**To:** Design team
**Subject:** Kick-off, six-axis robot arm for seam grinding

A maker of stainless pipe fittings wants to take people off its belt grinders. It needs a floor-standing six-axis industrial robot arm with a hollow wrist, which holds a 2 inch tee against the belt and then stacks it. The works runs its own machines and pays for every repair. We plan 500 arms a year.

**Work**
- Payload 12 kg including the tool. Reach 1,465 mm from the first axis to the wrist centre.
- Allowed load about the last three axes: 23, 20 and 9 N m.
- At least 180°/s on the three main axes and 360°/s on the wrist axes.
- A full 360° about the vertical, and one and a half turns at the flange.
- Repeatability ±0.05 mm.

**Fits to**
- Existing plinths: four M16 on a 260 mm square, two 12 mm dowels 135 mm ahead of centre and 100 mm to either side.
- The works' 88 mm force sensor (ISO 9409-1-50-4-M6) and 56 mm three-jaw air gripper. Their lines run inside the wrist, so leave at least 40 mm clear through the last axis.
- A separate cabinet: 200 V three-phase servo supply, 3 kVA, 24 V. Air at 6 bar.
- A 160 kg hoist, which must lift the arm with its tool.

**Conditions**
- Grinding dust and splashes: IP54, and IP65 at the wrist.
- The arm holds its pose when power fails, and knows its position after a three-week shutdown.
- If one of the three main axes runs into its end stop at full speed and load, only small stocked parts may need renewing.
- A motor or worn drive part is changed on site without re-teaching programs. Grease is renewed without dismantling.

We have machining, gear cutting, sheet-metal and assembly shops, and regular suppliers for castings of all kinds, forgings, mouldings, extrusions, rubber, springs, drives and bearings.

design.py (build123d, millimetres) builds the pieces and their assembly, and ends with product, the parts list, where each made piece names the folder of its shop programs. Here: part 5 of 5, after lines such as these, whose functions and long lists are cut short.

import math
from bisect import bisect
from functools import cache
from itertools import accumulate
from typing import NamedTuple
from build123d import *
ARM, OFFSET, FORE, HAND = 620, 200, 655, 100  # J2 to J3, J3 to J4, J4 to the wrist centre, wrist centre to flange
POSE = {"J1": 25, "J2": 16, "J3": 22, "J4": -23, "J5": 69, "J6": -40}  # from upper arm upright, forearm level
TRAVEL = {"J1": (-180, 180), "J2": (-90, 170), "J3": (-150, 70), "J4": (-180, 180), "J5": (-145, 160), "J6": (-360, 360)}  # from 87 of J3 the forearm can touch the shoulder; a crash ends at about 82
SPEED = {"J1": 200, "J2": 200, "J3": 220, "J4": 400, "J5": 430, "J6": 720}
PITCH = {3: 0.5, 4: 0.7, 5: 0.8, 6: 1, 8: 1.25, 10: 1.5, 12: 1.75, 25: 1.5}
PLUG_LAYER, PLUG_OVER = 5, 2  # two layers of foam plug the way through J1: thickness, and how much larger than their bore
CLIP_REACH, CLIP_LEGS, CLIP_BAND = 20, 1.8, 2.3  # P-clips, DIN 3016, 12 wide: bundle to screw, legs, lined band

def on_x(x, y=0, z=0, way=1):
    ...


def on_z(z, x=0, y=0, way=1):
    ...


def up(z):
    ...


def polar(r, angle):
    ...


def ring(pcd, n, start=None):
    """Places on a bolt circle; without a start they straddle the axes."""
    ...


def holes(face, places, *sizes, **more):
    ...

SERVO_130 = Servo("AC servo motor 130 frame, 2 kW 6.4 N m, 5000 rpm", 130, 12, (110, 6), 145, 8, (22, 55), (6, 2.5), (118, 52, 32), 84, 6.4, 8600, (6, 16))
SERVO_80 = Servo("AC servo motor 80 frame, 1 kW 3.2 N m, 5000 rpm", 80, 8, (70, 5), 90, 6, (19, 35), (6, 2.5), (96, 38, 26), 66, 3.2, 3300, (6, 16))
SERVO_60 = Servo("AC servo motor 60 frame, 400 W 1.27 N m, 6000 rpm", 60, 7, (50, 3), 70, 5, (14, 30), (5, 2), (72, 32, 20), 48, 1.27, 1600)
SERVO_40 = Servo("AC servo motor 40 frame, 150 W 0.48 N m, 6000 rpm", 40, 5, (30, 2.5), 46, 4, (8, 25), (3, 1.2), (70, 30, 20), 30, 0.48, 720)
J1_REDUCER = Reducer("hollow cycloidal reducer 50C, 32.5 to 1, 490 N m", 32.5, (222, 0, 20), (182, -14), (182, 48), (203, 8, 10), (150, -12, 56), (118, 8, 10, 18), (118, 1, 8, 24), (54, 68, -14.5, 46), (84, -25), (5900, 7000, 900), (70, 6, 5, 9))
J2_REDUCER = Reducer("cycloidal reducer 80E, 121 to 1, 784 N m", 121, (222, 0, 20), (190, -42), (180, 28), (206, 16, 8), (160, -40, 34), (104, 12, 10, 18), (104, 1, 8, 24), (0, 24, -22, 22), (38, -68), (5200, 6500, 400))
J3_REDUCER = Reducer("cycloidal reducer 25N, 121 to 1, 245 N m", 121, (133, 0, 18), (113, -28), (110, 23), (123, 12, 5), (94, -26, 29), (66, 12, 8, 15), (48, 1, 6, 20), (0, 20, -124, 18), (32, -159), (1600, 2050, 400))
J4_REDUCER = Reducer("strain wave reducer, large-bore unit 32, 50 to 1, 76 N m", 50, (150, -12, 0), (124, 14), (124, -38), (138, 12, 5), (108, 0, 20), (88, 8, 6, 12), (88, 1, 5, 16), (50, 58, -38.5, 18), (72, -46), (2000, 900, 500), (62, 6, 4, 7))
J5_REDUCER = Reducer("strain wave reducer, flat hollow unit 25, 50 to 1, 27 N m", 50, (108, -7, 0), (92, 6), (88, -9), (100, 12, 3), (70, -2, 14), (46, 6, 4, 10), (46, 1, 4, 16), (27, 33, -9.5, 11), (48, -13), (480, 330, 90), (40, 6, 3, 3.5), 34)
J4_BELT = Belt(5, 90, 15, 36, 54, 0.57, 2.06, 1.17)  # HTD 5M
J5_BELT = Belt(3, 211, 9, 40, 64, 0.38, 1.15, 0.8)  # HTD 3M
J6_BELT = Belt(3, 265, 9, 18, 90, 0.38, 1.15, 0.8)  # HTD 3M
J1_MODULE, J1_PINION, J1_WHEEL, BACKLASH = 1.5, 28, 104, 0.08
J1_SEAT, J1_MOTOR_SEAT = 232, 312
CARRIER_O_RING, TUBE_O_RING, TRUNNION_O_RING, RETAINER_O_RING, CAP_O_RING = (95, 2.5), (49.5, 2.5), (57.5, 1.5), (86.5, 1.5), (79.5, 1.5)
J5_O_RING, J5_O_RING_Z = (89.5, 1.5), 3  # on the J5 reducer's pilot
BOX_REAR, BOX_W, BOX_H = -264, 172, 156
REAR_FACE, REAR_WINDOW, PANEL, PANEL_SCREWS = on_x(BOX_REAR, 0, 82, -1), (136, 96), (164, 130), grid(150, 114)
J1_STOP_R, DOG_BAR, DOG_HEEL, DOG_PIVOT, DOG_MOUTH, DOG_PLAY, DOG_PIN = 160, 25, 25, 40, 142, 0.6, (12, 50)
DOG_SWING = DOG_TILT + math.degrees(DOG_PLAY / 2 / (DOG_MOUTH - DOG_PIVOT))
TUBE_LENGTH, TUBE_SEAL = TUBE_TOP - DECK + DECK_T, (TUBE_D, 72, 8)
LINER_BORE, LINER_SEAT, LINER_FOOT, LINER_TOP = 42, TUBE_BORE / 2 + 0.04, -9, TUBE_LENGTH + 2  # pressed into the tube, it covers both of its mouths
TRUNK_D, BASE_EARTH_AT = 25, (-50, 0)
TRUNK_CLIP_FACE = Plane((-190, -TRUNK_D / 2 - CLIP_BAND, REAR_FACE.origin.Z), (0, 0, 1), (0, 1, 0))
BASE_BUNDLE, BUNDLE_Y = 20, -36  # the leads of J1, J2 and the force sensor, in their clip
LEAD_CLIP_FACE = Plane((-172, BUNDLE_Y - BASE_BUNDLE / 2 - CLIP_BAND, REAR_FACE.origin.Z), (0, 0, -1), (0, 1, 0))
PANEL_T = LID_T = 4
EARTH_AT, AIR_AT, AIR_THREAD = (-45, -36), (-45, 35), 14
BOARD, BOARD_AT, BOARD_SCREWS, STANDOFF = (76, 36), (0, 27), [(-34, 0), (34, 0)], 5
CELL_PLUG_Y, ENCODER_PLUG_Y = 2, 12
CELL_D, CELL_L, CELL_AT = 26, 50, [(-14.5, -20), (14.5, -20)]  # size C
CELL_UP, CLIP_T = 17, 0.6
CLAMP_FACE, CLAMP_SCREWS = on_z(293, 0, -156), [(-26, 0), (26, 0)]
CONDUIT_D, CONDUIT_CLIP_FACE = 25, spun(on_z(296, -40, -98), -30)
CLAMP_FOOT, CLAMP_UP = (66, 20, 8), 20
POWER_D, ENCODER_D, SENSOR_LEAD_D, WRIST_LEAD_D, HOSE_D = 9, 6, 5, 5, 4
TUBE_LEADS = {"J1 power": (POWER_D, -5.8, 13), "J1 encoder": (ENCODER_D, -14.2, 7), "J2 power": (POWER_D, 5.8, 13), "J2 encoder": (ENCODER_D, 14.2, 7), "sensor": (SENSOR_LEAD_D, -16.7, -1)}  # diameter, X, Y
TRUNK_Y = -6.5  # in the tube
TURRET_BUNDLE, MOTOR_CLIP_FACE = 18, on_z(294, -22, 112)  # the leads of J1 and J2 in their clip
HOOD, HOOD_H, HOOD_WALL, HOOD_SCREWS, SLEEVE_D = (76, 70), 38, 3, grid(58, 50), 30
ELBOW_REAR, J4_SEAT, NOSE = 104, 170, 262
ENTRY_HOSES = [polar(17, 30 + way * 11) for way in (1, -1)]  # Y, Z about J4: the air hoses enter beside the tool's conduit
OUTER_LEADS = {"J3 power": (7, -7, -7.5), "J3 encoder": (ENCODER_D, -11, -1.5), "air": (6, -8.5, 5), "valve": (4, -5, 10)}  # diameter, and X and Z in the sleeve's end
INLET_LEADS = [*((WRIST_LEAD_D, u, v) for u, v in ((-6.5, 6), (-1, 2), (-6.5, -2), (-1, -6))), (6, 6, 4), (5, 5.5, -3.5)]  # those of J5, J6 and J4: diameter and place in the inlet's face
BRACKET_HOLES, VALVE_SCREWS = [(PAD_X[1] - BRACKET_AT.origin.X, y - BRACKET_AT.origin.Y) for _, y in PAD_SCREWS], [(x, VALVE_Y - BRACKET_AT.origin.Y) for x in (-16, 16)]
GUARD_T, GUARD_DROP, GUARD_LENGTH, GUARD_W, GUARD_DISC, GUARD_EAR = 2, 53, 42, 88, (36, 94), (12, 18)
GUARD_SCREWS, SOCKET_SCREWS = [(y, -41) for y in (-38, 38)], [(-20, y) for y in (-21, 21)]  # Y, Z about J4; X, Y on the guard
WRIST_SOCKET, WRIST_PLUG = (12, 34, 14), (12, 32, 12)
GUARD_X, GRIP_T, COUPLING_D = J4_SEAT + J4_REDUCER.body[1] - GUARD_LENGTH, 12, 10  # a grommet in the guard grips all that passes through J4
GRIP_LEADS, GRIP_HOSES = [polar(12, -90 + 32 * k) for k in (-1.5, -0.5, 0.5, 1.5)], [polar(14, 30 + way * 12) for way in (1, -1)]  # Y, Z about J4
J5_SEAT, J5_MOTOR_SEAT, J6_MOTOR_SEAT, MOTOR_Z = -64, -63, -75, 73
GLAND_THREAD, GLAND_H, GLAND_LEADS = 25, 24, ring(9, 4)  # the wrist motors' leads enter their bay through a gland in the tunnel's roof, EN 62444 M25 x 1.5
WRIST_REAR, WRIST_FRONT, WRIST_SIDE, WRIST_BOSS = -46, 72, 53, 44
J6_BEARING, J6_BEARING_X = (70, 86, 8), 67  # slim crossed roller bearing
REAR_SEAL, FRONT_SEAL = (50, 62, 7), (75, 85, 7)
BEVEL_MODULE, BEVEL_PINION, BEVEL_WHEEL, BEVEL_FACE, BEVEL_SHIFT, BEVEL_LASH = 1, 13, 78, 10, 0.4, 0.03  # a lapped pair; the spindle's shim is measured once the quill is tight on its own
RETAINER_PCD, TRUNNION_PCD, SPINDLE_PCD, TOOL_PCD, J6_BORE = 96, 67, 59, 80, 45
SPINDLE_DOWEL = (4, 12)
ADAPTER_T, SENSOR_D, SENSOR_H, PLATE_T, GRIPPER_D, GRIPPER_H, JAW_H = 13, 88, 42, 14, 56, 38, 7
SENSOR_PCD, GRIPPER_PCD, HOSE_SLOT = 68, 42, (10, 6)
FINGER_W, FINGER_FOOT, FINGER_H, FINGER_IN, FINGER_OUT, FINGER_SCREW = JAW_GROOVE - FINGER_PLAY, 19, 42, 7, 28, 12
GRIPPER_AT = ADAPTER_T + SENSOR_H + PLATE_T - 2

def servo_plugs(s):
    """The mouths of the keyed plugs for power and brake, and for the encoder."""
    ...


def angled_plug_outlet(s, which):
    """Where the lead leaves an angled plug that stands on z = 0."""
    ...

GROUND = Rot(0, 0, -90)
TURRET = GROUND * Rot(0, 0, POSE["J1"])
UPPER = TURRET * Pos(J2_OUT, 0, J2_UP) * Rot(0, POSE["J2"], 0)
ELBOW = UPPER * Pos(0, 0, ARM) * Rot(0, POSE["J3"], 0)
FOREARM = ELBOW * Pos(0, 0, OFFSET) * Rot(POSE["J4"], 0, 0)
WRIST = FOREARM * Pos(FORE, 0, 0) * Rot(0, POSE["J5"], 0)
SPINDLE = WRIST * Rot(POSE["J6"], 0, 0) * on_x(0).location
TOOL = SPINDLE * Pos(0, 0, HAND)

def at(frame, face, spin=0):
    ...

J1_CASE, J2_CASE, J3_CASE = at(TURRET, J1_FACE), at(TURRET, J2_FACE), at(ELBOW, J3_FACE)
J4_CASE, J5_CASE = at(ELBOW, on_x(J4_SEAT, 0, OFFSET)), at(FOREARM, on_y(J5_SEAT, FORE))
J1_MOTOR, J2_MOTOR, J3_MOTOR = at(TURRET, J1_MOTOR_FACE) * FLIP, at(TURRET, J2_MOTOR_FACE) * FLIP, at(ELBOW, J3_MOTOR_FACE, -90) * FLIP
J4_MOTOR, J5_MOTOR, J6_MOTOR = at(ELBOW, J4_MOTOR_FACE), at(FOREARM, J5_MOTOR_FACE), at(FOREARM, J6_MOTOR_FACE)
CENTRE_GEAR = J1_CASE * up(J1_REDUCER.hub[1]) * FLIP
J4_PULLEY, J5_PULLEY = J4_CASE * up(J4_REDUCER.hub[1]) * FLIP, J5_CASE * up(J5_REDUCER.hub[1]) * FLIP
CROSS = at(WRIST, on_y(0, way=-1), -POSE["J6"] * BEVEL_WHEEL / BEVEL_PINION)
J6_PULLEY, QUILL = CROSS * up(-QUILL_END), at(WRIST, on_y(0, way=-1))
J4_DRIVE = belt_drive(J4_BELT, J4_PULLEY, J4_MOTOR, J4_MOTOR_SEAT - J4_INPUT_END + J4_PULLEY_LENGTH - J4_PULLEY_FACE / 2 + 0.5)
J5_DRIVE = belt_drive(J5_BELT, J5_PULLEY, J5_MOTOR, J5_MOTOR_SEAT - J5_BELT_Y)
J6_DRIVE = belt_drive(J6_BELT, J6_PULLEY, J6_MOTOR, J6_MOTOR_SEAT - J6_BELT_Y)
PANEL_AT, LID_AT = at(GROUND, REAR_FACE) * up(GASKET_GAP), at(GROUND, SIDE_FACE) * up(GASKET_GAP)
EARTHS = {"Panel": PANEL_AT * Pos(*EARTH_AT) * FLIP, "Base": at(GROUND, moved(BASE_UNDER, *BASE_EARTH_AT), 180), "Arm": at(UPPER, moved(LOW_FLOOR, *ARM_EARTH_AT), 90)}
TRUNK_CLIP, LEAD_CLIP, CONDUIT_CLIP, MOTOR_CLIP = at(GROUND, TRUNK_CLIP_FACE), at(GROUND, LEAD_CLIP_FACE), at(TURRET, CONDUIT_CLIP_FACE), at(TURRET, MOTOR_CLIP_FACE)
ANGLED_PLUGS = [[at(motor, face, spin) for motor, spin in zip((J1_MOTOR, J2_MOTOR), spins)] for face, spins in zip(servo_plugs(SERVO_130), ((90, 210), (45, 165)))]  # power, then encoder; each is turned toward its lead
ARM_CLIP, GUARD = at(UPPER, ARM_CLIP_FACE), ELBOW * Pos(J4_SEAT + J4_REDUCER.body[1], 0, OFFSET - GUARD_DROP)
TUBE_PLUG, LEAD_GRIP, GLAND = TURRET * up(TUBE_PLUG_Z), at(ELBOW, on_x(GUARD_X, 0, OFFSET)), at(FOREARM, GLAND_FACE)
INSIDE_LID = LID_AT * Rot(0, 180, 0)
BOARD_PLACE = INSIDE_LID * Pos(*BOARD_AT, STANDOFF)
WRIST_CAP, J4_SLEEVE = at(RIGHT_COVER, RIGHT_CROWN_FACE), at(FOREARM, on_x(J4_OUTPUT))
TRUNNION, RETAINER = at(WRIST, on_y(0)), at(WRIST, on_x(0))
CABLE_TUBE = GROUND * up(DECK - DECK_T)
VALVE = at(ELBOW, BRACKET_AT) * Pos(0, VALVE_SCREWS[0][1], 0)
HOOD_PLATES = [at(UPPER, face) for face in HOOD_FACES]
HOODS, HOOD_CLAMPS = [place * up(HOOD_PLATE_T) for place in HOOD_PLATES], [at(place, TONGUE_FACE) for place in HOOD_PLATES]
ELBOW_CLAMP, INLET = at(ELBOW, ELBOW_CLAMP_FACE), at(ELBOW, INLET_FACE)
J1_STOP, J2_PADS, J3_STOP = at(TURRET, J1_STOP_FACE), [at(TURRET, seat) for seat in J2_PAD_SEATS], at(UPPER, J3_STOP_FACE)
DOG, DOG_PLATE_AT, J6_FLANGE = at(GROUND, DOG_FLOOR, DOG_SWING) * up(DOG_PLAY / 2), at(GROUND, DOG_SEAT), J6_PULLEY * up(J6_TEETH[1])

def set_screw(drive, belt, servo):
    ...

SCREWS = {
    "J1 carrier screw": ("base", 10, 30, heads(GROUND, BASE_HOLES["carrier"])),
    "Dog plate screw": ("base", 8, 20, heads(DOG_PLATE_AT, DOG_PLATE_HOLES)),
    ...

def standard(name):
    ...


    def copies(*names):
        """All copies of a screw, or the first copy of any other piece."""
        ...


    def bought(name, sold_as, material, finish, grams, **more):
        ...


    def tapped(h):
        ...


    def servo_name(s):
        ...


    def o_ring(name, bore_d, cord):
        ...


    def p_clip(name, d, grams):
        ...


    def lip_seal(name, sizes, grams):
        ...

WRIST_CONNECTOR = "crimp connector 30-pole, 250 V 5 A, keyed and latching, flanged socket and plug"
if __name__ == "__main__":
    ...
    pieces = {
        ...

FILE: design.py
        **o_ring("Carrier O-ring", *CARRIER_O_RING), **o_ring("Tube O-ring", *TUBE_O_RING), **o_ring("Trunnion O-ring", *TRUNNION_O_RING), **o_ring("Retainer O-ring", *RETAINER_O_RING), **o_ring("Cap O-ring", *CAP_O_RING),
        **o_ring("J5 O-ring", *J5_O_RING), **bought("Sleeve seal", "V-ring seal VA-45, NBR", "rubber NBR", "black rubber", 4),
        **bought("Lead gland", "cable gland M25 x 1.5, IP68, with its O-ring and a slit insert for four leads of 5", "brass", "nickel", 48, threads=[{"male": True, "d": GLAND_THREAD, "pitch": PITCH[GLAND_THREAD], "from": [0, 0, 0], "to": [0, 0, -7]}]),
        **bought("Cover plug", "blanking plug M25 x 1.5, hexagon socket, IP68, with its O-ring", "brass", "nickel", 40, threads=[{"male": True, "d": GLAND_THREAD, "pitch": PITCH[GLAND_THREAD], "from": [0, 0, 0], "to": [0, 0, -7]}]),
        **bought("Lead grip", f"rubber strain relief grommet {GUARD_DISC[0]}, slit, for seven lines", "rubber NBR", "black rubber", 12),
        **bought("Steady circlip", "shaft circlip DIN 471 80 x 2.5, groove 76.5 x 2.65", "spring steel", "blackened steel", 28, flexible=True), "Dog pin": {"bought": "ISO2338 {}x{}".format(*DOG_PIN)},
        **bought("Power plug", servo_name(SERVO_130), "zinc", "black paint", 110), **bought("Encoder plug", servo_name(SERVO_130), "zinc", "black paint", 45),
        **o_ring("Motor O-ring 130", 107.5, 1.5), **o_ring("Motor O-ring 80", 67.5, 1.5),
        **lip_seal("Tube seal", TUBE_SEAL, 30), **lip_seal("Front seal", FRONT_SEAL, 17), **lip_seal("Rear seal", REAR_SEAL, 13),
        **bought("Bevel pinion", "bevel pinion on a shank, module 1, 13 teeth, case-hardened, lapped with its wheel", "alloy steel", "blackened steel", 15),
        **bought("Bevel wheel", "bevel gear, module 1, 78 teeth, case-hardened, lapped with its pinion", "alloy steel", "blackened steel", 360),
        **bought("Pinion pin", "slotted spring pin ISO 8752 2.5 x 12, heavy duty, 4.38 kN", "spring steel", "oiled spring steel", 0.274, flexible=True),
        **bought("Nut washer", "heavy washer DIN 7349, 6.4 x 17 x 3", "steel", "zinc steel", 4.6), "J6 dowel": {"bought": "ISO2338 {}x{}".format(*SPINDLE_DOWEL)},
        "Flange dowel": {"bought": "ISO2338 5x12"}, "Sensor dowel": {"bought": "ISO2338 6x12"}, "Lock nut": {"bought": "ISO7040 M6"},
        "J4 set screw": {"bought": "ISO4026 M4x6"}, "Wrist set screw": {"bought": "ISO4026 M3x4"},
        **bought("Pulley key", "parallel key 3 x 3 x 8", "steel C45", "bright steel", 0.5), **bought("Wheel key", "parallel key, low, 6 x 5 x 16", "steel C45", "bright steel", 3.5),
        **bought("Grease plug", "screw plug DIN 908 M10x1, with captive seal", "steel", "zinc steel", 7, threads=[{"male": True, "d": 10, "pitch": 1, "from": [0, 0, 0], "to": [0, 0, -8]}]),
        **bought("Connector", "heavy-duty connector 24 B with two levers and its own gasket, modular insert 400 V: 40 A power and signal modules", "aluminium", "grey paint", 420),
        **bought("Air inlet", "push-in bulkhead union M14 x 1, 6 mm tube, 10 bar", "brass", "nickel", 24, threads=[{"male": True, "d": AIR_THREAD, "pitch": 1, "from": [0, 0, 0], "to": [0, 0, -20]}]),
        **bought("Air inlet nut", "hex lock nut M14 x 1", "brass", "nickel", 3, threads=[{"male": False, "d": AIR_THREAD, "pitch": 1, "from": [0, 0, 4], "to": [0, 0, 0]}]),
        **p_clip("Trunk clip", TRUNK_D, 11.5), **p_clip("Conduit clip", CONDUIT_D, 11.5), **p_clip("Lead clip", BASE_BUNDLE, 10), **p_clip("Motor clip", TURRET_BUNDLE, 9.5),
        **bought("Earth lug", "serrated locking ring terminal M4, 2.5 mm2", "copper", "tin", 1.5), **bought("Board spacer", f"spacer sleeve 3.2 x 6 x {STANDOFF}", "PA6", "black plastic", 0.2),
        **bought("Cell", "lithium thionyl chloride primary cell ER26500, 3.6 V 8.5 Ah, with leads and plug", "steel", "blue plastic", 55),
        **bought("Cell clip", "spring clip for a size C cell", "spring steel", "zinc steel", 5, flexible=True), **bought("Sleeve clamp", "conduit clamp 30", "PA6", "black plastic", 17),
        **bought("Inlet grommet", "rubber cable entry grommet 26, slit, for six leads", "rubber NBR", "black rubber", 10),
        **bought("Wrist socket", WRIST_CONNECTOR, "PA6", "black plastic", 9), **bought("Wrist plug", WRIST_CONNECTOR, "PA6", "black plastic", 7),
        **bought("Sensor coupling", "in-line connector M8, 6-pole, screened, plug and socket", "PA6", "black plastic", 8),
        **bought("Entry grommet", f"rubber cable entry grommet 48, for conduit {CONDUIT_D} and two hoses", "rubber NBR", "black rubber", 22),
        **bought("Valve", "solenoid valve 5/2 on its sub-base, 24 V 2 W, with silencers and push-in ports", "aluminium", "light grey paint", 380, threads=tapped(holes(Plane.XY, [(x, 0) for x, y in VALVE_SCREWS], 6, 12))),
        **bought("Force sensor", "six-axis force sensor 88, 500 N, 24 V", "aluminium", "aluminium", 620, threads=tapped(holes(on_z(SENSOR_H), ring(SENSOR_PCD, 4, 20), 5, 9))),
        **bought("Gripper", "pneumatic three-jaw gripper 56", "aluminium", "aluminium", 330,
                 threads=tapped(holes(on_z(GRIPPER_H + JAW_H), ring(2 * FINGER_SCREW, 3, 0), 4, 8)) + tapped(holes(on_z(0, way=-1), ring(GRIPPER_PCD, 3, 60), 4, 9))),
        **bought("Pipe tee", "stainless pipe tee, 2 inch", "stainless steel 304", "polished stainless steel", 310, prop=True),
        **{name: {"bought": f"{standard(name)} M{d}x{length}", "finish": "blackened steel"} for name, (_, d, length, _) in SCREWS.items()}}

    def stator(frame, k=1):
        return [f"{part} {frame}-{k}" for part in ("Motor", "Brake", "Encoder")]

    def servo(frame, k=1):
        return [*stator(frame, k), f"Rotor {frame}-{k}"]

    def reducer(joint):
        return [f"{joint} reducer {part}-1" for part in ("case", "output", "input")]

    bodies = {
        "base": copies("Base", "J1 reducer output"),
        "dog": copies("Stop dog"),
        "turret": copies("Turret", "J1 reducer case", "J1 O-ring", "Tube seal", "Tube plug-1", "Tube plug-2", "J1 stop post", "Stop buffer-1", "Sleeve clamp", "Conduit clip", *stator(130), *stator(130, 2), "Motor O-ring 130-1", "Motor O-ring 130-2", "J2 reducer case", "J2 O-ring",
                         "Motor clip", *(f"{name}-{k}" for name in ("Stop pad", "Power plug", "Encoder plug") for k in (1, 2)), *(f"Grease plug-{k}" for k in (1, 3, 4))),
        "J1 input": copies("J1 reducer input", "Centre gear"),
        "J1 rotor": copies("Rotor 130-1", "J1 pinion", "Pinion washer"),
        "upper arm": copies("Upper arm", "J2 reducer output", "J3 reducer output", "Harness hood-1", "Harness hood-2", "Stop post", "Earth lug-3", "Stop buffer-2",
                            "J2 dowel", "J3 dowel", "J2 load ring", "J3 load ring", "Hood plate-1", "Hood plate-2", "Sleeve clamp-2", "Sleeve clamp-3", "Conduit clip-2"),
        "J2 rotor": copies("Rotor 130-2", "J2 reducer input"),
        "elbow": copies("Elbow housing", "J3 reducer case", "J3 O-ring", *stator(80), "Motor O-ring 80", "Sleeve clamp-4", "Inlet grommet", "J4 reducer case", "J4 motor plate", *stator(60), "J4 belt",
                        "Lead guard", "Wrist socket", "Wrist plug", "Lead grip", "Sensor coupling",
                        "Belt cover gasket", "Belt cover", "Entry grommet", "Side cap gasket", "Side cap", "Valve bracket", "Valve", "Grease plug-5", "Grease plug-6", "Grease plug-7"),
        "J3 rotor": copies("Rotor 80", "J3 reducer input"),
        "forearm": copies("Forearm", "J4 reducer output", "J4 dowel", "J4 sleeve", "Sleeve seal", "Wrist motor plate-1", "Wrist motor plate-2", *stator(40), *stator(40, 2), "J5 belt", "J6 belt", "J5 reducer case",
                          "Cover gasket-1", "Cover gasket-2", "Right cover", "Left cover", "Wrist cap", "Cap O-ring", "J5 O-ring", "Lead gland", "Cover plug", "Steady bearing outer"),
        "J4 input": copies("J4 reducer input", "J4 pulley"),
        "J4 rotor": copies("Rotor 60", "J4 motor pulley", "J4 set screw"),
        "wrist": copies("Wrist body", "J5 reducer output", "Quill", "Pinion bearing outer", "Quill bearing outer", "Trunnion", "Steady bearing inner", "J6 bearing outer", "Bearing retainer", "Front seal", "Rear seal", "Grease plug-8",
                        "Grease plug-9", "J5 dowel", "Quill shim", "Trunnion O-ring", "Retainer O-ring", "Steady circlip"),
        "J5 input": copies("J5 reducer input", "J5 pulley"),
        "J5 rotor": copies("Rotor 40-1", "J5 motor pulley", "Wrist set screw-1"),
        "flange": copies("Tool flange", "J6 spindle", "Bevel wheel", "Wheel key", "Wheel shim", "J6 dowel", "J6 bearing inner", "Flange dowel", "Tool adapter", "Sensor dowel", "Force sensor", "Gripper plate", "Gripper",
                         "Finger-1", "Finger-2", "Finger-3", "Pipe tee"),
        "cross shaft": copies("Cross shaft", "Bevel pinion", "Pinion pin", "Pinion bearing inner", "Bearing shim", "Quill bearing inner", "Pulley key", "J6 pulley", "Pulley flange", "Nut washer", "Lock nut"),
        "J6 rotor": copies("Rotor 40-2", "J6 motor pulley", "Wrist set screw-2")}
    for name, (body, *_) in SCREWS.items():
        bodies[body] += copies(name)

    def way(frame, x=0, y=0, z=0):
        return list((frame * Pos(x, y, z)).position - frame.position)

    def hinge(name, on, moves, frame, **axis):
        limits = {"range": [end - POSE[name] for end in TRAVEL[name]]} if name in TRAVEL else {}
        return {"name": name, "type": "hinge", "on": on, "moves": moves, "at": list(frame.position), "axis": way(frame, **axis), **limits}

    def drive(joint, s, k, ratio, efficiency, limits, **more):
        """What motor and gearing give, within what the gearing bears."""
        rated, peak = (round(min(s.torque * ratio * efficiency * boost, limit)) for boost, limit in zip((1, 3), limits))
        return {"joint": joint, "by": [f"Motor {s.frame}-{k}", f"Rotor {s.frame}-{k}"], "rated": rated, "peak": peak, "speed": SPEED[joint], "brake": True, **more}

    def geared(follows, joint, ratio):
        return {"follows": follows, "drive": joint, "ratio": ratio, "between": copies(f"{joint} reducer input", f"{joint} reducer output"), "unit": True}

    def belted(joint, driven):
        return {"follows": f"{joint} rotor", "drive": driven, "between": copies(f"{joint} motor pulley", f"{joint} pulley"), "belt": f"{joint} belt-1"}

    def put(frame, travel, *names, **axis):
        return {"put": [c for n in names for c in ([n] if n[0] == "@" else copies(n))], "from": way(frame, **(axis or {"z": 1})), "travel": travel}

    def fasten(name, first=0, last=None):
        _, _, length, places = SCREWS[name]
        return put(places[first], length + 110, *copies(name)[first:last])

    def group(name, *steps):
        return {"group": name, "steps": [{"put": copies(*steps[0])}, *steps[1:]]}

    def motor_unit(joint, place, drive_places, frame, k, plate, screw, set_screw_name, belt, s):
        return group(f"{joint} motor", servo(frame, k), put(place, 40, plate), screw, put(place, 40, f"{joint} motor pulley"), put(set_screw(drive_places, belt, s), 20, set_screw_name))

    # Each screw goes in with medium thread locker, and the wrist body, quill and tool flange with liquid sealant on their faces; neither is a piece
    # Cables are laid before the clips, grommets and covers close; the order has no step for them
    order = [
        group("J1 gearbox", reducer("J1"), put(J1_CASE, 30, "J1 O-ring", z=-1), put(J1_CASE, 10, "Carrier O-ring"), put(J1_CASE, 20, "J1 dowel"), put(CENTRE_GEAR, 30, "Centre gear"), fasten("Centre gear screw")),
        group("J1 stop", ["J1 stop post"], put(J1_STOP, 65, "Stop buffer-1", z=-1)), group("J3 stop", ["Stop post"], put(J3_STOP, 35, "Stop buffer-2", z=-1)),
        group("turret", ["Turret"], put(J1_CASE, 70, "Tube seal"), put(J1_CASE, 80, "@J1 gearbox"), fasten("J1 case screw"), put(J1_STOP, 50, "@J1 stop"), fasten("J1 stop screw"),
              put(J2_PADS[0], 30, "Stop pad-1"), fasten("Pad screw", 0, 1), put(J2_PADS[1], 30, "Stop pad-2"), fasten("Pad screw", 1)),
        group("tube", ["Cable tube"], put(GROUND, 150, "Tube O-ring"), put(GROUND, 150, "Tube liner")),
        group("pedestal", ["Base"], put(DOG, 60, "Dog pin"), put(DOG, 50, "Stop dog"), put(DOG, 40, "Dog plate"), fasten("Dog plate screw"), put(GROUND, 30, "Grease plug-2", y=1),
              put(GROUND, 120, "@turret"), fasten("J1 carrier screw"), put(GROUND, 320, "@tube", z=-1), fasten("Cable tube screw"),
              put(EARTHS["Base"], 170, "Earth lug-2"), fasten("Earth screw", 1), put(TRUNK_CLIP, 120, "Trunk clip"), fasten("Trunk clip screw"), put(LEAD_CLIP, 60, "Lead clip"), fasten("Lead clip screw")),
        {"put": ["@pedestal"]},
        group("J1 motor", servo(130), put(J1_MOTOR, 70, "Motor O-ring 130-1"), put(J1_MOTOR, 60, "J1 pinion"), put(J1_MOTOR, 20, "Pinion washer"), fasten("Pinion screw")),
        put(GROUND, 280, "@J1 motor"), fasten("J1 motor screw"),
        group("J2 gearbox", reducer("J2")[:2], put(J2_CASE, 90, "J2 O-ring", z=-1), put(J2_CASE, 20, "J2 dowel")), put(J2_CASE, 140, "@J2 gearbox"), fasten("J2 case screw"),
        group("J2 motor", servo(130, 2), put(J2_MOTOR, 70, "Motor O-ring 130-2"), put(J2_MOTOR, 50, "J2 reducer input"), fasten("J2 input screw")), put(TURRET, 160, "@J2 motor", y=1), fasten("J2 motor screw"),
        put(GROUND, 40, "Tube plug-1"), put(GROUND, 40, "Tube plug-2"), put(GROUND, 40, "Grease plug-1"), put(TURRET, 40, "Grease plug-3", "Grease plug-4", y=1), put(GROUND, 40, "Sleeve clamp"), fasten("Clamp screw"), put(GROUND, 40, "Conduit clip"), fasten("Conduit clip screw"),
        put(GROUND, 40, "Motor clip"), fasten("Motor clip screw"), *(put(place, 20, f"{name} plug-{k + 1}") for name, places in zip(("Power", "Encoder"), ANGLED_PLUGS) for k, place in enumerate(places)),
        group("upper arm", ["Upper arm"], put(UPPER, 30, "@J3 stop", y=1), fasten("Stop screw"), put(ARM_CLIP, 20, "Conduit clip-2"), fasten("Arm clip screw")),
        put(UPPER, 100, "@upper arm", y=-1), put(UPPER, 80, "J2 load ring", y=-1), fasten("J2 output screw"),
        put(EARTHS["Arm"], 70, "Earth lug-3"), fasten("Arm earth screw"),
        group("J3 gearbox", reducer("J3")[:2], put(J3_CASE, 60, "J3 O-ring", z=-1), put(J3_CASE, 20, "J3 dowel")),
        group("J3 motor", servo(80), put(J3_MOTOR, 50, "Motor O-ring 80"), put(J3_MOTOR, 40, "J3 reducer input"), fasten("J3 input screw")),
        group("J4 gearbox", reducer("J4"), put(J4_CASE, 20, "J4 dowel")),
        motor_unit("J4", J4_MOTOR, J4_DRIVE, 60, 1, "J4 motor plate", fasten("J4 motor screw"), "J4 set screw", J4_BELT, SERVO_60),
        group("elbow", ["Elbow housing"], put(J3_CASE, 80, "@J3 gearbox"), fasten("J3 case screw"), put(ELBOW, 260, "@J3 motor", y=1), fasten("J3 motor screw"),
              put(ELBOW, 120, "@J4 gearbox", x=-1), fasten("J4 case screw"), put(J4_PULLEY, 60, "J4 pulley"), fasten("J4 pulley screw"),
              put(J4_MOTOR, 200, "@J4 motor"), {"put": ["J4 belt-1"], "in_place": "wound"}, fasten("J4 plate screw"),
              put(ELBOW, 30, "Sleeve clamp-4"), fasten("Elbow clamp screw"), put(INLET, 30, "Inlet grommet"), put(ELBOW, 30, "Grease plug-5", "Grease plug-6", x=-1), put(ELBOW, 30, "Grease plug-7")),
        put(ELBOW, 120, "@elbow", y=1), put(UPPER, 70, "J3 load ring", y=-1), fasten("J3 output screw"),
        group("forearm", ["Forearm"], put(FOREARM, 30, "J4 sleeve", x=-1), fasten("Sleeve screw")), put(FOREARM, 200, "@forearm", x=1), fasten("J4 output screw"), put(GLAND, 40, "Lead gland"), put(FOREARM, 30, "Sleeve seal", x=-1),
        group("guard", ["Lead guard"], put(GUARD, 20, "Wrist socket", z=-1), fasten("Socket screw")), put(ELBOW, 70, "@guard", x=-1), fasten("Guard screw"),
        put(ELBOW, 30, "Wrist plug", x=-1), put(ELBOW, 30, "Lead grip", x=-1), put(ELBOW, 70, "Sensor coupling", x=-1),
        group("cross shaft", ["Cross shaft"], put(CROSS, 30, "Bevel pinion", z=-1), put(CROSS, 70, "Pinion bearing outer", "Pinion bearing inner"), put(CROSS, 20, "Pinion pin", x=1), put(CROSS, 40, "Bearing shim")),
        group("quill", ["Quill"], put(QUILL, 80, "@cross shaft", z=-1), put(QUILL, 40, "Quill bearing outer", "Quill bearing inner"), put(CROSS, 10, "Pulley key", x=1), put(QUILL, 70, "Quill shim")),

        group("J5 gearbox", reducer("J5"), put(J5_CASE, 20, "J5 O-ring")), put(FOREARM, 70, "@J5 gearbox", y=-1), fasten("J5 case screw"),
        {"put": ["Wrist body-1"], "path": [way(FOREARM, y=3.2), way(FOREARM, x=200)]},
        put(FOREARM, 160, "J5 dowel", y=1), put(FOREARM, 200, "@quill", y=1), fasten("J5 output screw"),
        group("spindle", ["J6 spindle"], put(SPINDLE, 10, "Wheel key", x=1), put(SPINDLE, 100, "Bevel wheel", z=-1), put(SPINDLE, 20, "Wheel shim"), put(SPINDLE, 20, "J6 bearing outer", "J6 bearing inner"), put(SPINDLE, 20, "J6 dowel")),
        put(SPINDLE, 150, "@spindle"), put(RETAINER, 20, "Rear seal", z=-1), put(RETAINER, 10, "Retainer O-ring"), put(RETAINER, 30, "Bearing retainer"), fasten("Retainer screw"), put(RETAINER, 20, "Front seal"),
        put(SPINDLE, 30, "Tool flange"), fasten("Flange screw"),
        group("trunnion", ["Trunnion"], put(TRUNNION, 10, "Trunnion O-ring", z=-1), put(TRUNNION, 20, "Steady bearing outer", "Steady bearing inner"), put(TRUNNION, 20, "Steady circlip")), put(TRUNNION, 60, "@trunnion"), fasten("Trunnion screw"),
        put(TRUNNION, 50, "Grease plug-8"), put(WRIST, 20, "Grease plug-9", z=-1),
        motor_unit("J5", J5_MOTOR, J5_DRIVE, 40, 1, "Wrist motor plate-1", fasten("Wrist motor screw", 0, 4), "Wrist set screw-1", J5_BELT, SERVO_40),
        motor_unit("J6", J6_MOTOR, J6_DRIVE, 40, 2, "Wrist motor plate-2", fasten("Wrist motor screw", 4), "Wrist set screw-2", J6_BELT, SERVO_40),
        put(J5_PULLEY, 50, "J5 pulley"), fasten("J5 pulley screw"), put(J5_MOTOR, 180, "@J5 motor"), {"put": ["J5 belt-1"], "in_place": "wound"}, fasten("Wrist plate screw", 0, 4),
        put(CROSS, 40, "J6 pulley"), put(CROSS, 20, "Nut washer"), put(CROSS, 20, "Lock nut"), put(J6_MOTOR, 180, "@J6 motor"), {"put": ["J6 belt-1"], "in_place": "wound"}, fasten("Wrist plate screw", 4),
        put(CROSS, 20, "Pulley flange"), fasten("Pulley flange screw"),
        put(FOREARM, 40, "Cover gasket-1", y=-1), put(FOREARM, 40, "Right cover", y=-1), fasten("Right cover screw"),
        group("cap", ["Wrist cap"], put(WRIST_CAP, 10, "Cap O-ring", z=-1)), put(WRIST_CAP, 20, "@cap"), fasten("Wrist cap screw"),
        put(FOREARM, 40, "Cover gasket-2", y=1), put(FOREARM, 40, "Left cover", y=1), fasten("Left cover screw"), put(FOREARM, 30, "Cover plug", y=1),
        put(ELBOW, 40, "Belt cover gasket", x=-1), put(ELBOW, 40, "Belt cover", x=-1), fasten("Belt cover screw"), put(ELBOW, 30, "Entry grommet", x=-1),
        put(ELBOW, 30, "Side cap gasket", y=-1), put(ELBOW, 30, "Side cap", y=-1), fasten("Side cap screw"),
        put(UPPER, 60, "Hood plate-1", "Hood plate-2", y=-1), put(UPPER, 60, "Harness hood-1", "Harness hood-2", y=-1), fasten("Hood screw"),
        put(UPPER, 60, "Sleeve clamp-2", "Sleeve clamp-3", y=-1), fasten("Hood clamp screw", 0, 2), fasten("Hood clamp screw", 2),
        group("valve", ["Valve"], put(VALVE, 20, "Valve bracket"), fasten("Valve screw")), put(ELBOW, 80, "@valve"), fasten("Bracket screw"),
        group("panel", ["Connector panel"], put(PANEL_AT, 30, "Connector"), fasten("Connector screw"), put(PANEL_AT, 20, "Earth lug", z=-1), fasten("Earth screw", 0, 1),
              put(PANEL_AT, 40, "Air inlet"), put(PANEL_AT, 30, "Air inlet nut", z=-1)), put(PANEL_AT, 20, "Panel gasket"), put(PANEL_AT, 40, "@panel"), fasten("Panel screw"),
        group("batteries", ["Battery lid"], put(INSIDE_LID, 20, "Board spacer-1", "Board spacer-2"), put(INSIDE_LID, 20, "Battery board"), fasten("Board screw"),
              put(INSIDE_LID, 40, "Cell clip-1", "Cell clip-2"), fasten("Clip screw"), put(INSIDE_LID, 60, "Cell-1", "Cell-2", y=-1)), put(LID_AT, 20, "Lid gasket"), put(LID_AT, 50, "@batteries"), fasten("Lid screw"),
        put(TOOL, 20, "Flange dowel"), put(TOOL, 20, "Tool adapter"), fasten("Adapter screw"), put(TOOL, 20, "Sensor dowel"), put(TOOL, 20, "Force sensor"), fasten("Sensor screw"),
        group("gripper", ["Gripper"], put(TOOL, 20, "Gripper plate", z=-1), fasten("Gripper screw"), put(TOOL, 20, "Finger-1", "Finger-2", "Finger-3"), fasten("Finger screw")),
        put(TOOL, 20, "@gripper"), fasten("Gripper plate screw"), put(TOOL, 40, "Pipe tee")]

    def cable(d, finish, *legs):
        """Each leg is a body, its frame and points in it; a point may carry its direction, else it follows its neighbours."""
        spots = [(body, (frame * Pos(*p[:3])).position, Vector(way(frame, *p[3:]))) for body, frame, *points in legs for p in points]
        through = []
        for k, (body, here, heading) in enumerate(spots):
            if not heading.length:
                a, b = here - spots[k - 1][1], spots[k + 1][1] - here
                heading = a * (b.length / a.length) + b * (a.length / b.length)
            through.append([body, list(here), list(heading.normalized())])
        return {"d": d, "finish": finish, "through": through}

    def in_bundle(place, body, frame, *middle, back=False):
        """The leg of a line that keeps its place beside the middle of a bundle, which starts along Z of frame."""
        side, points = Vector(way(frame, x=1)), []
        for _, here, heading in cable(0, "", (body, frame, *middle))["through"]:
            heading = Vector(heading)
            side = (side - heading * side.dot(heading)).normalized()
            points.append((*Plane(here, side, heading).from_local_coords(tuple(place)), *(-heading if back else heading)))
        return body, Location(), *(points[::-1] if back else points)

    def plug(body, place, s, which):
        return body, at(place, servo_plugs(s)[which]), (0, 0, 0, 0, 0, -1)

    def up_the_tube(name, pin, clipped, finish, *rest):
        """From the connector through the clip, where it lies at clipped, and round the base in a free loop: over 600 take J1's twist."""
        (d, x, y), (clip, _, level) = TUBE_LEADS[name], LEAD_CLIP_FACE.origin
        loop = in_bundle(clipped, "base", GROUND, *BASE_LOOP, *[(clip + t, BUNDLE_Y, level, -1, 0, 0) for t in (8, -8)], back=True)
        return cable(d, finish, ("base", GROUND, (BOX_REAR + 14, pin[0], level + pin[1], 1, 0, 0)), loop, ("base", CABLE_TUBE, (x, y, LINER_FOOT, 0, 0, 1)),
                     ("turret", TUBE_PLUG, *[(x, y, t, 0, 0, 1) for t in (0, 2 * PLUG_LAYER)]), *rest)

    def motor_lead(name, pin, clipped, arch, held, *points):
        """Up the tube, over an arch into the turret's clip, where it lies at the angle held, and on to its plug."""
        motor, which = name.startswith("J2"), name.endswith("encoder")
        x, z = polar((TURRET_BUNDLE - TUBE_LEADS[name][0]) / 2, held)
        return up_the_tube(name, pin, clipped, LEAD_FINISH[which], ("turret", TURRET, *arch), ("turret", MOTOR_CLIP, *[(x, y, TURRET_BUNDLE / 2 + CLIP_BAND + z, 0, 1, 0) for y in (-7, 7)]),
                           ("turret", TURRET, *points), ("turret", at(ANGLED_PLUGS[which][motor], angled_plug_outlet(SERVO_130, which)), (0, 0, 0, 0, 0, -1)))

    def through_hood(k, inward):
        """From the clamp at a hood's mouth through the window, or back."""
        legs = [(HOOD_CLAMPS[k], (0, 11, CLAMP_UP, 0, inward, 0)), (HOOD_CLAMPS[k], (0, 64, CLAMP_UP, 0, inward, 0)), (HOOD_PLATES[k], (0, 40, -11, 0, inward, 0))]
        return [("upper arm", *leg) for leg in legs[::inward]]

    def from_sleeve(name, finish, points, end):
        d, x, z = OUTER_LEADS[name]
        return cable(d, finish, ("elbow", ELBOW_CLAMP, (x, 11, CLAMP_UP + z, 0, 1, 0)), ("elbow", ELBOW, *points), end)

    def through_inlet(k, *rest):
        """From the sleeve's end in a half turn into the elbow."""
        d, u, v = INLET_LEADS[k]
        start = (INLET.inverse() * ELBOW_CLAMP * Pos(4.5, 11, CLAMP_UP)).position
        turn = in_bundle((0.8 * u, 0.8 * v), "elbow", INLET, (0, 0, 30, 0, 0, 1), (-16, -4, 92), (-52, -13, 112), (-78, -20, 101), (*start, 0, 0, -1), back=True)
        return cable(d, LEAD_FINISH[k % 2], turn, ("elbow", INLET, *[(u, v, t, 0, 0, -1) for t in (5, -14)]), *rest)

    def to_wrist_socket(k, point):
        y, x = 5.4 * (k - 1.5), SOCKET_SCREWS[0][0] + WRIST_SOCKET[0] / 2
        return through_inlet(k, ("elbow", ELBOW, point), ("elbow", GUARD, *[(x + u, y, v - LEAD_BEND - WRIST_SOCKET[2] / 2, -v, 0, u) for u, v in (polar(LEAD_BEND, a) for a in (0, 45, 90))]))

    def through_j4(place, *rest):
        """From the grip in the guard all lines run free through the sleeve, and make loose turns in the forearm's neck, which J4 winds up or lets out: over 600 take its twist."""
        turns = [(*polar(TURNS_R, 180 + 45 * k), TURNS_X + TURNS_PITCH * k / 8) for k in range(8 * TURNS + 1)]
        return in_bundle(place, "forearm", at(FOREARM, on_x(0)), *INTO_TURNS, *turns, *OUT_OF_TURNS, *rest)

    def gripped(place):
        return "elbow", LEAD_GRIP, *[(*place, t, 0, 0, 1) for t in (0, GRIP_T)]

    def wrist_lead(k, place, under, *bay):
        """From the plug under the guard through J4, and from under the gland through a hole of its own to a motor."""
        y, x, low, (u, high) = 5.4 * (k - 1.5), SOCKET_SCREWS[0][0] - WRIST_SOCKET[0] / 2 - WRIST_PLUG[0], -GUARD_DROP - WRIST_SOCKET[2] / 2, GRIP_LEADS[k]
        bends = [(side, middle + v, w, 0, -w, v) for side, middle, angles in ((y, low + LEAD_BEND, (180, 225, 270)), (u, high - LEAD_BEND, (270, 315))) for v, w in (polar(LEAD_BEND, a) for a in angles)]
        return cable(WRIST_LEAD_D, LEAD_FINISH[k % 2], ("elbow", GUARD, (x, y, -WRIST_SOCKET[2] / 2, -1, 0, 0)), ("elbow", LEAD_GRIP, *bends), gripped(GRIP_LEADS[k]), through_j4(polar(BUNDLE_R, 45 * k - 135)),
                     ("forearm", FOREARM, under), ("forearm", GLAND, *[(*GLAND_LEADS[-k], t, 0, 0, -1) for t in (GLAND_H, -7)]), ("forearm", FOREARM, *bay), plug("forearm", place, SERVO_40, k % 2))

    def through_wrist(place, x, y):
        """On from J4 in one more loose turn under the forearm's bridge; the turns give the length that J5 takes, and the twist of J6."""
        turn = [(u, v + 10, 416 + 7 * k) for k in range(1, 8) for u, v in [polar(24, 45 * k - 90)]]
        return through_j4(place, (0, -15, 407), *turn, (-1, -13, 481), (0, 37, 559), (-3, 66, 608, 0, 0, 1)), ("wrist", WRIST, (WRIST_REAR, y, x, 1, 0, 0))

    def air_hose(k, x, port):
        y, z = ENTRY_HOSES[k]
        return cable(HOSE_D, "blue plastic", ("elbow", VALVE, (-36, -4 * x, -22, -1, 0, 0)), ("elbow", ELBOW, (70, 92 - 4 * x, 278), (25, 45 - 2 * x, 232 + 2 * x), *[(t, y, OFFSET + z, 1, 0, 0) for t in (55, 70)]),
                     gripped(GRIP_HOSES[k]), *through_wrist(polar(BUNDLE_R, 76 - 36 * k), x, 3),
                     ("flange", TOOL, (x, -4, -14, 0, 0, 1), (x, 13, 3, 0, 1, 0), (x, 47, 3, 0, 1, 0), (x, 68 + x, 30), (x, 62 + x, GRIPPER_AT + port - 20), (0, GRIPPER_D / 2 + 11, GRIPPER_AT + port, 0, -1, 0)))

    LEAD_BEND, BUNDLE_R = 3.5 * WRIST_LEAD_D, 7  # through J4 the leads and hoses lie round the sensor's lead
    BASE_LOOP = [(-19, 48, 92, 1, 9, -5), (9, 76, 58), (59, 47, 33), (52, -30, 46), (9, -44, 61)]
    TURNS, TURNS_R, TURNS_X, TURNS_PITCH = 2, 30, 250, 24
    INTO_TURNS = [(0, 0, 150, 0, 0, 1), (8, 5, 189), (4, 21, 211), (-6, 27, 225), (-23, 20, 242)]  # Y, Z, X of the forearm
    OUT_OF_TURNS = [(-25, -16, 305), (-13, -24, 319), (-8, -24, 327), (-3, -14, 360, 0, 0, 1)]
    # Supply, from the cabinet through the base's connector (40 A a power contact):
    #   three-phase 200 V from six servo drives, 3 kVA in all: J1 and J2 11 A rated and 33 A for 3 s on 2.5 mm2, J3 5.5 and 17 A on 1.5 mm2, J4 2.6 and 8 A on 0.75 mm2, J5 and J6 1.2 and 3.6 A on 0.5 mm2
    #   24 V 4 A from the cabinet's brake relays: a pair in each motor's power lead, 0.9 A for J1 and J2, 0.5 A for J3, 0.3 A for each of the others
    #   the leads are twist-rated, with thin-wall ETFE cores of 2.4, 1.9, 1.4 and 1.2 across for 2.5, 1.5, 0.75 and 0.5 mm2; those of J5 and J6 part at the connector on the J4 guard
    #   5 V 1 A from the drives' encoder ports, with an RS-485 pair: a screened lead to each of the six encoders
    #   3.6 V 0.3 mA from the two cells through the battery board's diodes, 50 mA fuse and 100 ohms: a pair in each encoder lead, which keeps the turn count
    #   24 V 1 A from the cabinet's I/O: the valve's coil (2 W) by its lead in the trunk, the force sensor (3 W, EtherCAT) by the tool conduit
    #   protective earth to a screw of their own on panel, base and upper arm; turret, elbow and forearm take it from their motors, by a core in each power lead
    # The stop buttons on cabinet and pendant open two channels of the safety relay: the drives lose their supply and all six brakes fall in.
    LEAD_FINISH = "black rubber", "dark grey rubber"
    EARTH_BRANCH = "upper arm", UPPER, (0, -176, 270, 0, 0.05, 1)
    cables = [
        cable(TRUNK_D, "#5c5d5a rubber", ("base", GROUND, *[(x, 0, REAR_FACE.origin.Z, 1, 0, 0) for x in (BOX_REAR + 14, TRUNK_CLIP_FACE.origin.X + 8)],  # trunk: J3 to J6, valve and air
                                          *[(x - 86, TRUNK_Y, z + 154, -z, 0, x) for x, z in (polar(86, a) for a in (-90, -45, 0))]),
              ("turret", TURRET, (0, TRUNK_Y, 280, 0, 0, 1), (0, -24, 323, 0, -1, 1), (0, -60, 340, 0, -10, 1), (0, -105, 327, 0, -4, -3)), ("turret", at(TURRET, CLAMP_FACE), (0, 11, CLAMP_UP, 0, -1, 0))),
        cable(SLEEVE_D, "#6a6b68 rubber", ("turret", at(TURRET, CLAMP_FACE), *[(0, y, CLAMP_UP, 0, -1, 0) for y in (11, -11)]), ("turret", TURRET, (52, -248, 320), (163, -252, 395)),  # the trunk in its sleeve
              ("upper arm", HOOD_CLAMPS[0], *[(0, y, CLAMP_UP, 0, 1, 0) for y in (-11, 11)])),
        cable(TRUNK_D, "#5c5d5a rubber", *through_hood(0, 1), EARTH_BRANCH),  # into the upper arm, where its earth core leaves it
        cable(TRUNK_D, "#5c5d5a rubber", EARTH_BRANCH, ("upper arm", UPPER, (0, -164, 410)), *through_hood(1, -1)),  # inside the upper arm
        cable(SLEEVE_D, "#6a6b68 rubber", ("upper arm", HOOD_CLAMPS[1], *[(0, y, CLAMP_UP, 0, -1, 0) for y in (11, -11)]),  # over the elbow: 580 keeps its bends at three diameters through all of J3
              ("elbow", ELBOW, (11, -234, 44, 8, -8, 17), (56, -240, 101, 15, 5, 12), (104, -200, 131, 10, 16, 5), (122, -128, 133, -2, 20, -3), (91, -66, 117, -15, 14, -5), (41, -19, 111, -12, 16, -2), (20, 47, 100, 0, 20, -4)),
              ("elbow", ELBOW_CLAMP, *[(0, y, CLAMP_UP, 0, 1, 0) for y in (-11, 11)])),
        motor_lead("J1 power", (-42, -7), (-4.6, -3), [(-11, 25, 326, -3, 8, 6), (-23, 59, 328, -3, 9, -5)], 225, (-47, 153, 308, -9, 4, 3), (-85, 146, 325, -6, -6, 4)),
        motor_lead("J1 encoder", (-26, 0), (-0.5, 6.3), [(-17, 22, 331, -2, 9, 7), (-25, 65, 337, -2, 10, -4)], 135, (-35, 154, 350)),
        motor_lead("J2 power", (-42, 7), (4.6, -3), [(0, 24, 327, -3, 7, 6), (-13, 60, 331, -2, 8, -4)], 45, (21, 167, 320)),
        motor_lead("J2 encoder", (-29, 8), (5.4, 4.5), [(11, 18, 324, -3, 9, 7), (-6, 60, 320, -3, 7, -6)], -45, (41, 170, 315)),
        from_sleeve("J3 power", LEAD_FINISH[0], [(46, 177, 84), (95, 196, 40)], plug("elbow", J3_MOTOR, SERVO_80, 0)),
        from_sleeve("J3 encoder", LEAD_FINISH[1], [(34, 200, 82), (81, 240, 27)], plug("elbow", J3_MOTOR, SERVO_80, 1)),
        through_inlet(4, ("elbow", ELBOW, (144, 11, 83), (142, -29, 131), (143, -54, 152), (145, -78, 165), (156, -100, 175)), plug("elbow", J4_MOTOR * Rot(0, 0, 180), SERVO_60, 0)),
        through_inlet(5, ("elbow", ELBOW, (137, 5, 82), (150, -30, 127), (150, -52, 151), (157, -74, 163), (174, -91, 170)), plug("elbow", J4_MOTOR * Rot(0, 0, 180), SERVO_60, 1)),
        *(to_wrist_socket(k, point) for k, point in enumerate([(124, 6, 82), (129, 10, 87), (123, 15, 88), (128, 19, 92)])),
        wrist_lead(0, J5_MOTOR, (384, 0, -6), (393, 11, 83), (371, 61, 84), (406, 85, 78)),
        wrist_lead(1, J5_MOTOR, (383, 4, -2), (397, 15, 74), (385, 65, 75), (411, 87, 71)),
        wrist_lead(2, J6_MOTOR, (379, 2, 1), (388, 16, 72), (392, 53, 71), (367, 76, 68)),
        wrist_lead(3, J6_MOTOR, (378, -4, 1), (388, 12, 78), (404, 58, 83), (374, 77, 75)),
        from_sleeve("air", "blue plastic", [(35, 175, 125), (149, 123, 201)], ("elbow", VALVE, (-6, 8, -52, 0, 0, 1))),  # air to the valve
        from_sleeve("valve", LEAD_FINISH[0], [(44, 164, 127), (213, 113, 212)], ("elbow", VALVE, (66, 0, -38, 0, 0, 1))),  # the valve's coil
        air_hose(0, -2.2, 12), air_hose(1, 2.2, 27),
        up_the_tube("sensor", (-29, -8), (-6, 4.2), LEAD_FINISH[0], ("turret", TURRET, (-21, -34, 331)), ("turret", CONDUIT_CLIP, (0, 10, CONDUIT_D / 2 + CLIP_BAND, 0, -1, 0))),  # force sensor, up to the conduit
        cable(CONDUIT_D, "black plastic", ("turret", CONDUIT_CLIP, *[(0, y, CONDUIT_D / 2 + CLIP_BAND, 0, -1, 0) for y in (10, -8)]),  # tool conduit: 1150 between its clips lets it wind over the arm's hub to the end of J2
              ("turret", TURRET, (-132, -157, 313, -20, -1, 3), (-299, -123, 401, -14, 3, 14), (-325, -91, 582, 4, 1, 9)), ("upper arm", UPPER, (-153, -168, 311, 15, -3, 13)),
              ("upper arm", ARM_CLIP, *[(0, y, CONDUIT_D / 2 + CLIP_BAND, 0, 1, 0) for y in (-8, 8)]),
              ("upper arm", UPPER, (-127, -62, 610)), ("elbow", ELBOW, (-206, 14, 16), (-221, 33, 173), (-123, 43, 234), *[(x, 0, OFFSET, 1, 0, 0) for x in (54, 71)])),
        cable(SENSOR_LEAD_D, LEAD_FINISH[0], ("elbow", ELBOW, *[(x, 0, OFFSET, 1, 0, 0) for x in (71, 130)]), *through_wrist((0, 0), 0, -3),  # force sensor, from the conduit
              ("flange", TOOL, (0, 6, -16, 0, 0, 1), (0, -13, 3, 0, -1, 0), (0, -47, 3, 0, -1, 0), (0, -96, 0, 0, -1, 0), (0, -114, 18, 0, 0, 1), (0, -96, ADAPTER_T + 22, 0, 1, 0), (0, -SENSOR_D / 2 - 19, ADAPTER_T + 22, 0, 1, 0))),
        cable(3.5, "green plastic", ("base", PANEL_AT, (50, -10, -14, 0, 0, -1), (30, -24, -36), (-5, -36, -14), (EARTH_AT[0] + 20, EARTH_AT[1], -2, -1, 0, 0))),  # earth: panel, base, upper arm
        cable(3.5, "green plastic", ("base", PANEL_AT, (50, -14, -14, 0, 0, -1)), ("base", GROUND, (-150, 30, 122)), ("base", EARTHS["Base"], (20, 0, 2, -0.8, 0, -0.6))),
        cable(3.5, "green plastic", ("upper arm", EARTHS["Arm"], (20, 0, 2, 1, 0, 0.35)), ("upper arm", UPPER, (0, -143, 85), (0, -152, 170)), EARTH_BRANCH),
        cable(6, "blue plastic", ("base", PANEL_AT, (*AIR_AT, PANEL_T - 23, 0, 0, -1)), ("base", GROUND, (-165, -26, 50), (-86, TRUNK_Y, 68, 1, 0, 0))),  # air, into the trunk
        *[cable(1.5, colour, ("base", INSIDE_LID * Pos(x + pole, 0), (0, y + CELL_L / 2, CELL_UP, 0, 1, 0), (0, 13, 24, 0, 0.3, 1), (0, 21, 30, 0, 1, 0), *[(0, BOARD_AT[1] + CELL_PLUG_Y, z, 0, 0, -1) for z in (22, STANDOFF + 8)]))
          for x, y in CELL_AT for pole, colour in ((-1, "red plastic"), (1, "black plastic"))],
        cable(4, LEAD_FINISH[1], ("base", BOARD_PLACE, (0, ENCODER_PLUG_Y, 8, 0, 0, 1)), ("base", GROUND, (-212, 48, 58), (BOX_REAR + 14, 46, REAR_FACE.origin.Z, -1, 0, 0)))]  # battery pairs to the encoder leads

    J1_RATIO, J4_RATIO, J5_RATIO = J1_REDUCER.ratio * J1_WHEEL / J1_PINION, J4_REDUCER.ratio * J4_BELT.large / J4_BELT.small, J5_REDUCER.ratio * J5_BELT.large / J5_BELT.small
    J6_RATIO = BEVEL_WHEEL / BEVEL_PINION * J6_BELT.large / J6_BELT.small
    product = {
        "name": "Six-axis industrial robot arm, 12 kg, 1465 mm, with hollow wrist",
        "yearly": 500,
        "pieces": pieces,
        "bodies": bodies,
        "joins": [[*copies(a, b), how] for a, b, how in (
            ("Tube seal", "Turret", "press"), ("Front seal", "Bearing retainer", "press"), ("Rear seal", "Wrist body", "press"),
            ("Inlet grommet", "Elbow housing", "press"), ("Entry grommet", "Belt cover", "press"), ("Lead grip", "Lead guard", "press"), ("Sensor coupling", "Lead grip", "press"), ("Sleeve seal", "J4 sleeve", "press"),
            ("Tube plug-1", "Turret", "press"), ("Tube plug-2", "Turret", "press"), ("Tube liner", "Cable tube", "press"), ("Dog pin", "Base", "press"), ("Steady circlip", "Trunnion", "snap"),
            ("Pinion bearing outer", "Quill", "press"), ("Quill bearing outer", "Quill", "press"), ("Pinion bearing inner", "Cross shaft", "press"), ("Quill bearing inner", "Cross shaft", "press"),
            ("Bevel pinion", "Cross shaft", "press"), ("Bevel wheel", "J6 spindle", "press"), ("Stop buffer-1", "J1 stop post", "press"), ("Stop buffer-2", "Stop post", "press"),
            *((f"J{k} dowel", f"J{k} reducer output", "press") for k in (1, 2, 3, 4, 5)), ("J6 dowel", "J6 spindle", "press"),
            ("Steady bearing outer", "Forearm", "press"), ("Steady bearing inner", "Trunnion", "press"), ("Pinion pin", "Cross shaft", "press"),
            ("Flange dowel", "Tool flange", "press"), ("Sensor dowel", "Tool adapter", "press"), ("Cell-1", "Cell clip-1", "clamp"), ("Cell-2", "Cell clip-2", "clamp"))],
        "joints": [
            hinge("J1", "base", "turret", TURRET * up(J1_SEAT), z=1), hinge("J2", "turret", "upper arm", UPPER, y=1), hinge("J3", "upper arm", "elbow", ELBOW, y=1),
            hinge("J4", "elbow", "forearm", FOREARM * Pos(J4_SEAT, 0), x=1), hinge("J5", "forearm", "wrist", WRIST, y=1), hinge("J6", "wrist", "flange", SPINDLE * up(J6_BEARING_X), z=1),
            hinge("J1 input", "turret", "J1 input", CENTRE_GEAR, z=1), hinge("J1 rotor", "turret", "J1 rotor", J1_MOTOR, z=-1),
            hinge("J2 rotor", "turret", "J2 rotor", J2_MOTOR, z=-1), hinge("J3 rotor", "elbow", "J3 rotor", J3_MOTOR, z=-1),
            hinge("J4 input", "elbow", "J4 input", J4_CASE, z=1), hinge("J4 rotor", "elbow", "J4 rotor", J4_MOTOR, z=-1),
            hinge("J5 input", "forearm", "J5 input", J5_CASE, z=1), hinge("J5 rotor", "forearm", "J5 rotor", J5_MOTOR, z=-1),
            hinge("cross shaft", "wrist", "cross shaft", CROSS * up(-J5_SEAT), z=1), hinge("J6 rotor", "forearm", "J6 rotor", J6_MOTOR, z=1),
            {**hinge("J1 dog", "base", "dog", DOG, z=-1), "range": [0, 2 * DOG_SWING]}],
        "stops": [{"joint": "J1 dog", "at": end, "between": copies("Stop dog", "Base")} for end in (0, 2 * DOG_SWING)],
        "followers": [{"joint": "J1 dog", "between": copies("Stop dog", "Stop buffer"), "pushed": True}],  # it leans on one side of its slot until the turret's buffer tips it over
        "couples": [
            geared("J1 input", "J1", -J1_REDUCER.ratio), {"follows": "J1 rotor", "drive": "J1 input", "ratio": -J1_WHEEL / J1_PINION, "between": copies("J1 pinion", "Centre gear")},
            geared("J2 rotor", "J2", J2_REDUCER.ratio), geared("J3 rotor", "J3", -J3_REDUCER.ratio),
            geared("J4 input", "J4", -J4_REDUCER.ratio), belted("J4", "J4 input"), geared("J5 input", "J5", -J5_REDUCER.ratio), belted("J5", "J5 input"),
            {"follows": "cross shaft", "drive": "J6", "ratio": -BEVEL_WHEEL / BEVEL_PINION, "between": copies("Bevel pinion", "Bevel wheel")}, belted("J6", "cross shaft")],
        "drives": [  # the limits are the reducers' own; on J6 they are those of the bevel gears' teeth
            drive("J1", SERVO_130, 1, J1_RATIO, 0.75, (490, 1225)), drive("J2", SERVO_130, 2, J2_REDUCER.ratio, 0.8, (784, 1960)), drive("J3", SERVO_80, 1, J3_REDUCER.ratio, 0.8, (245, 612)),
            drive("J4", SERVO_60, 1, J4_RATIO, 0.68, (76, 216)), drive("J5", SERVO_40, 1, J5_RATIO, 0.68, (27, 69)), drive("J6", SERVO_40, 2, J6_RATIO, 0.88, (12, 18), **{"with": "J5"})],
        "tools": [{"on": "Tool flange-1", "at": list(TOOL.position), "payload_kg": 12}],
        "cables": cables,
        "order": order,
        "show": [
            {"move": {"J6": 100, "J4": 15, "J5": -12}, "seconds": 1.2},
            {"move": {"J6": -270, "J4": -15, "J5": 10}, "seconds": 1.6},
            {"move": {"J1": -40, "J2": -25, "J3": -20, "J4": 24, "J5": -45, "J6": 0}, "seconds": 1.3},
            {"move": {"J1": -100, "J2": 22, "J3": -8, "J4": 24, "J5": -32, "J6": 110}, "seconds": 1.4},
            {"move": {"J1": 0, "J2": 0, "J3": 0, "J4": 0, "J5": 0, "J6": 0}, "seconds": 1.6}],
        "stands": False,
        "mounted": ["Base-1"],
        "spec": {"grams": 131600,
                 "volts": 200, "watts": 3000, "ip": 54,
                 "loads": [{"on": "Tool flange-1", "newtons": 120, "way": [0, 0, -1]}, *({"joint": joint, "newton_metres": moment} for joint, moment in (("J4", 23), ("J5", 20), ("J6", 9)))],
                 "mates": [["Tool flange-1", f"PCD {TOOL_PCD}"]]}}
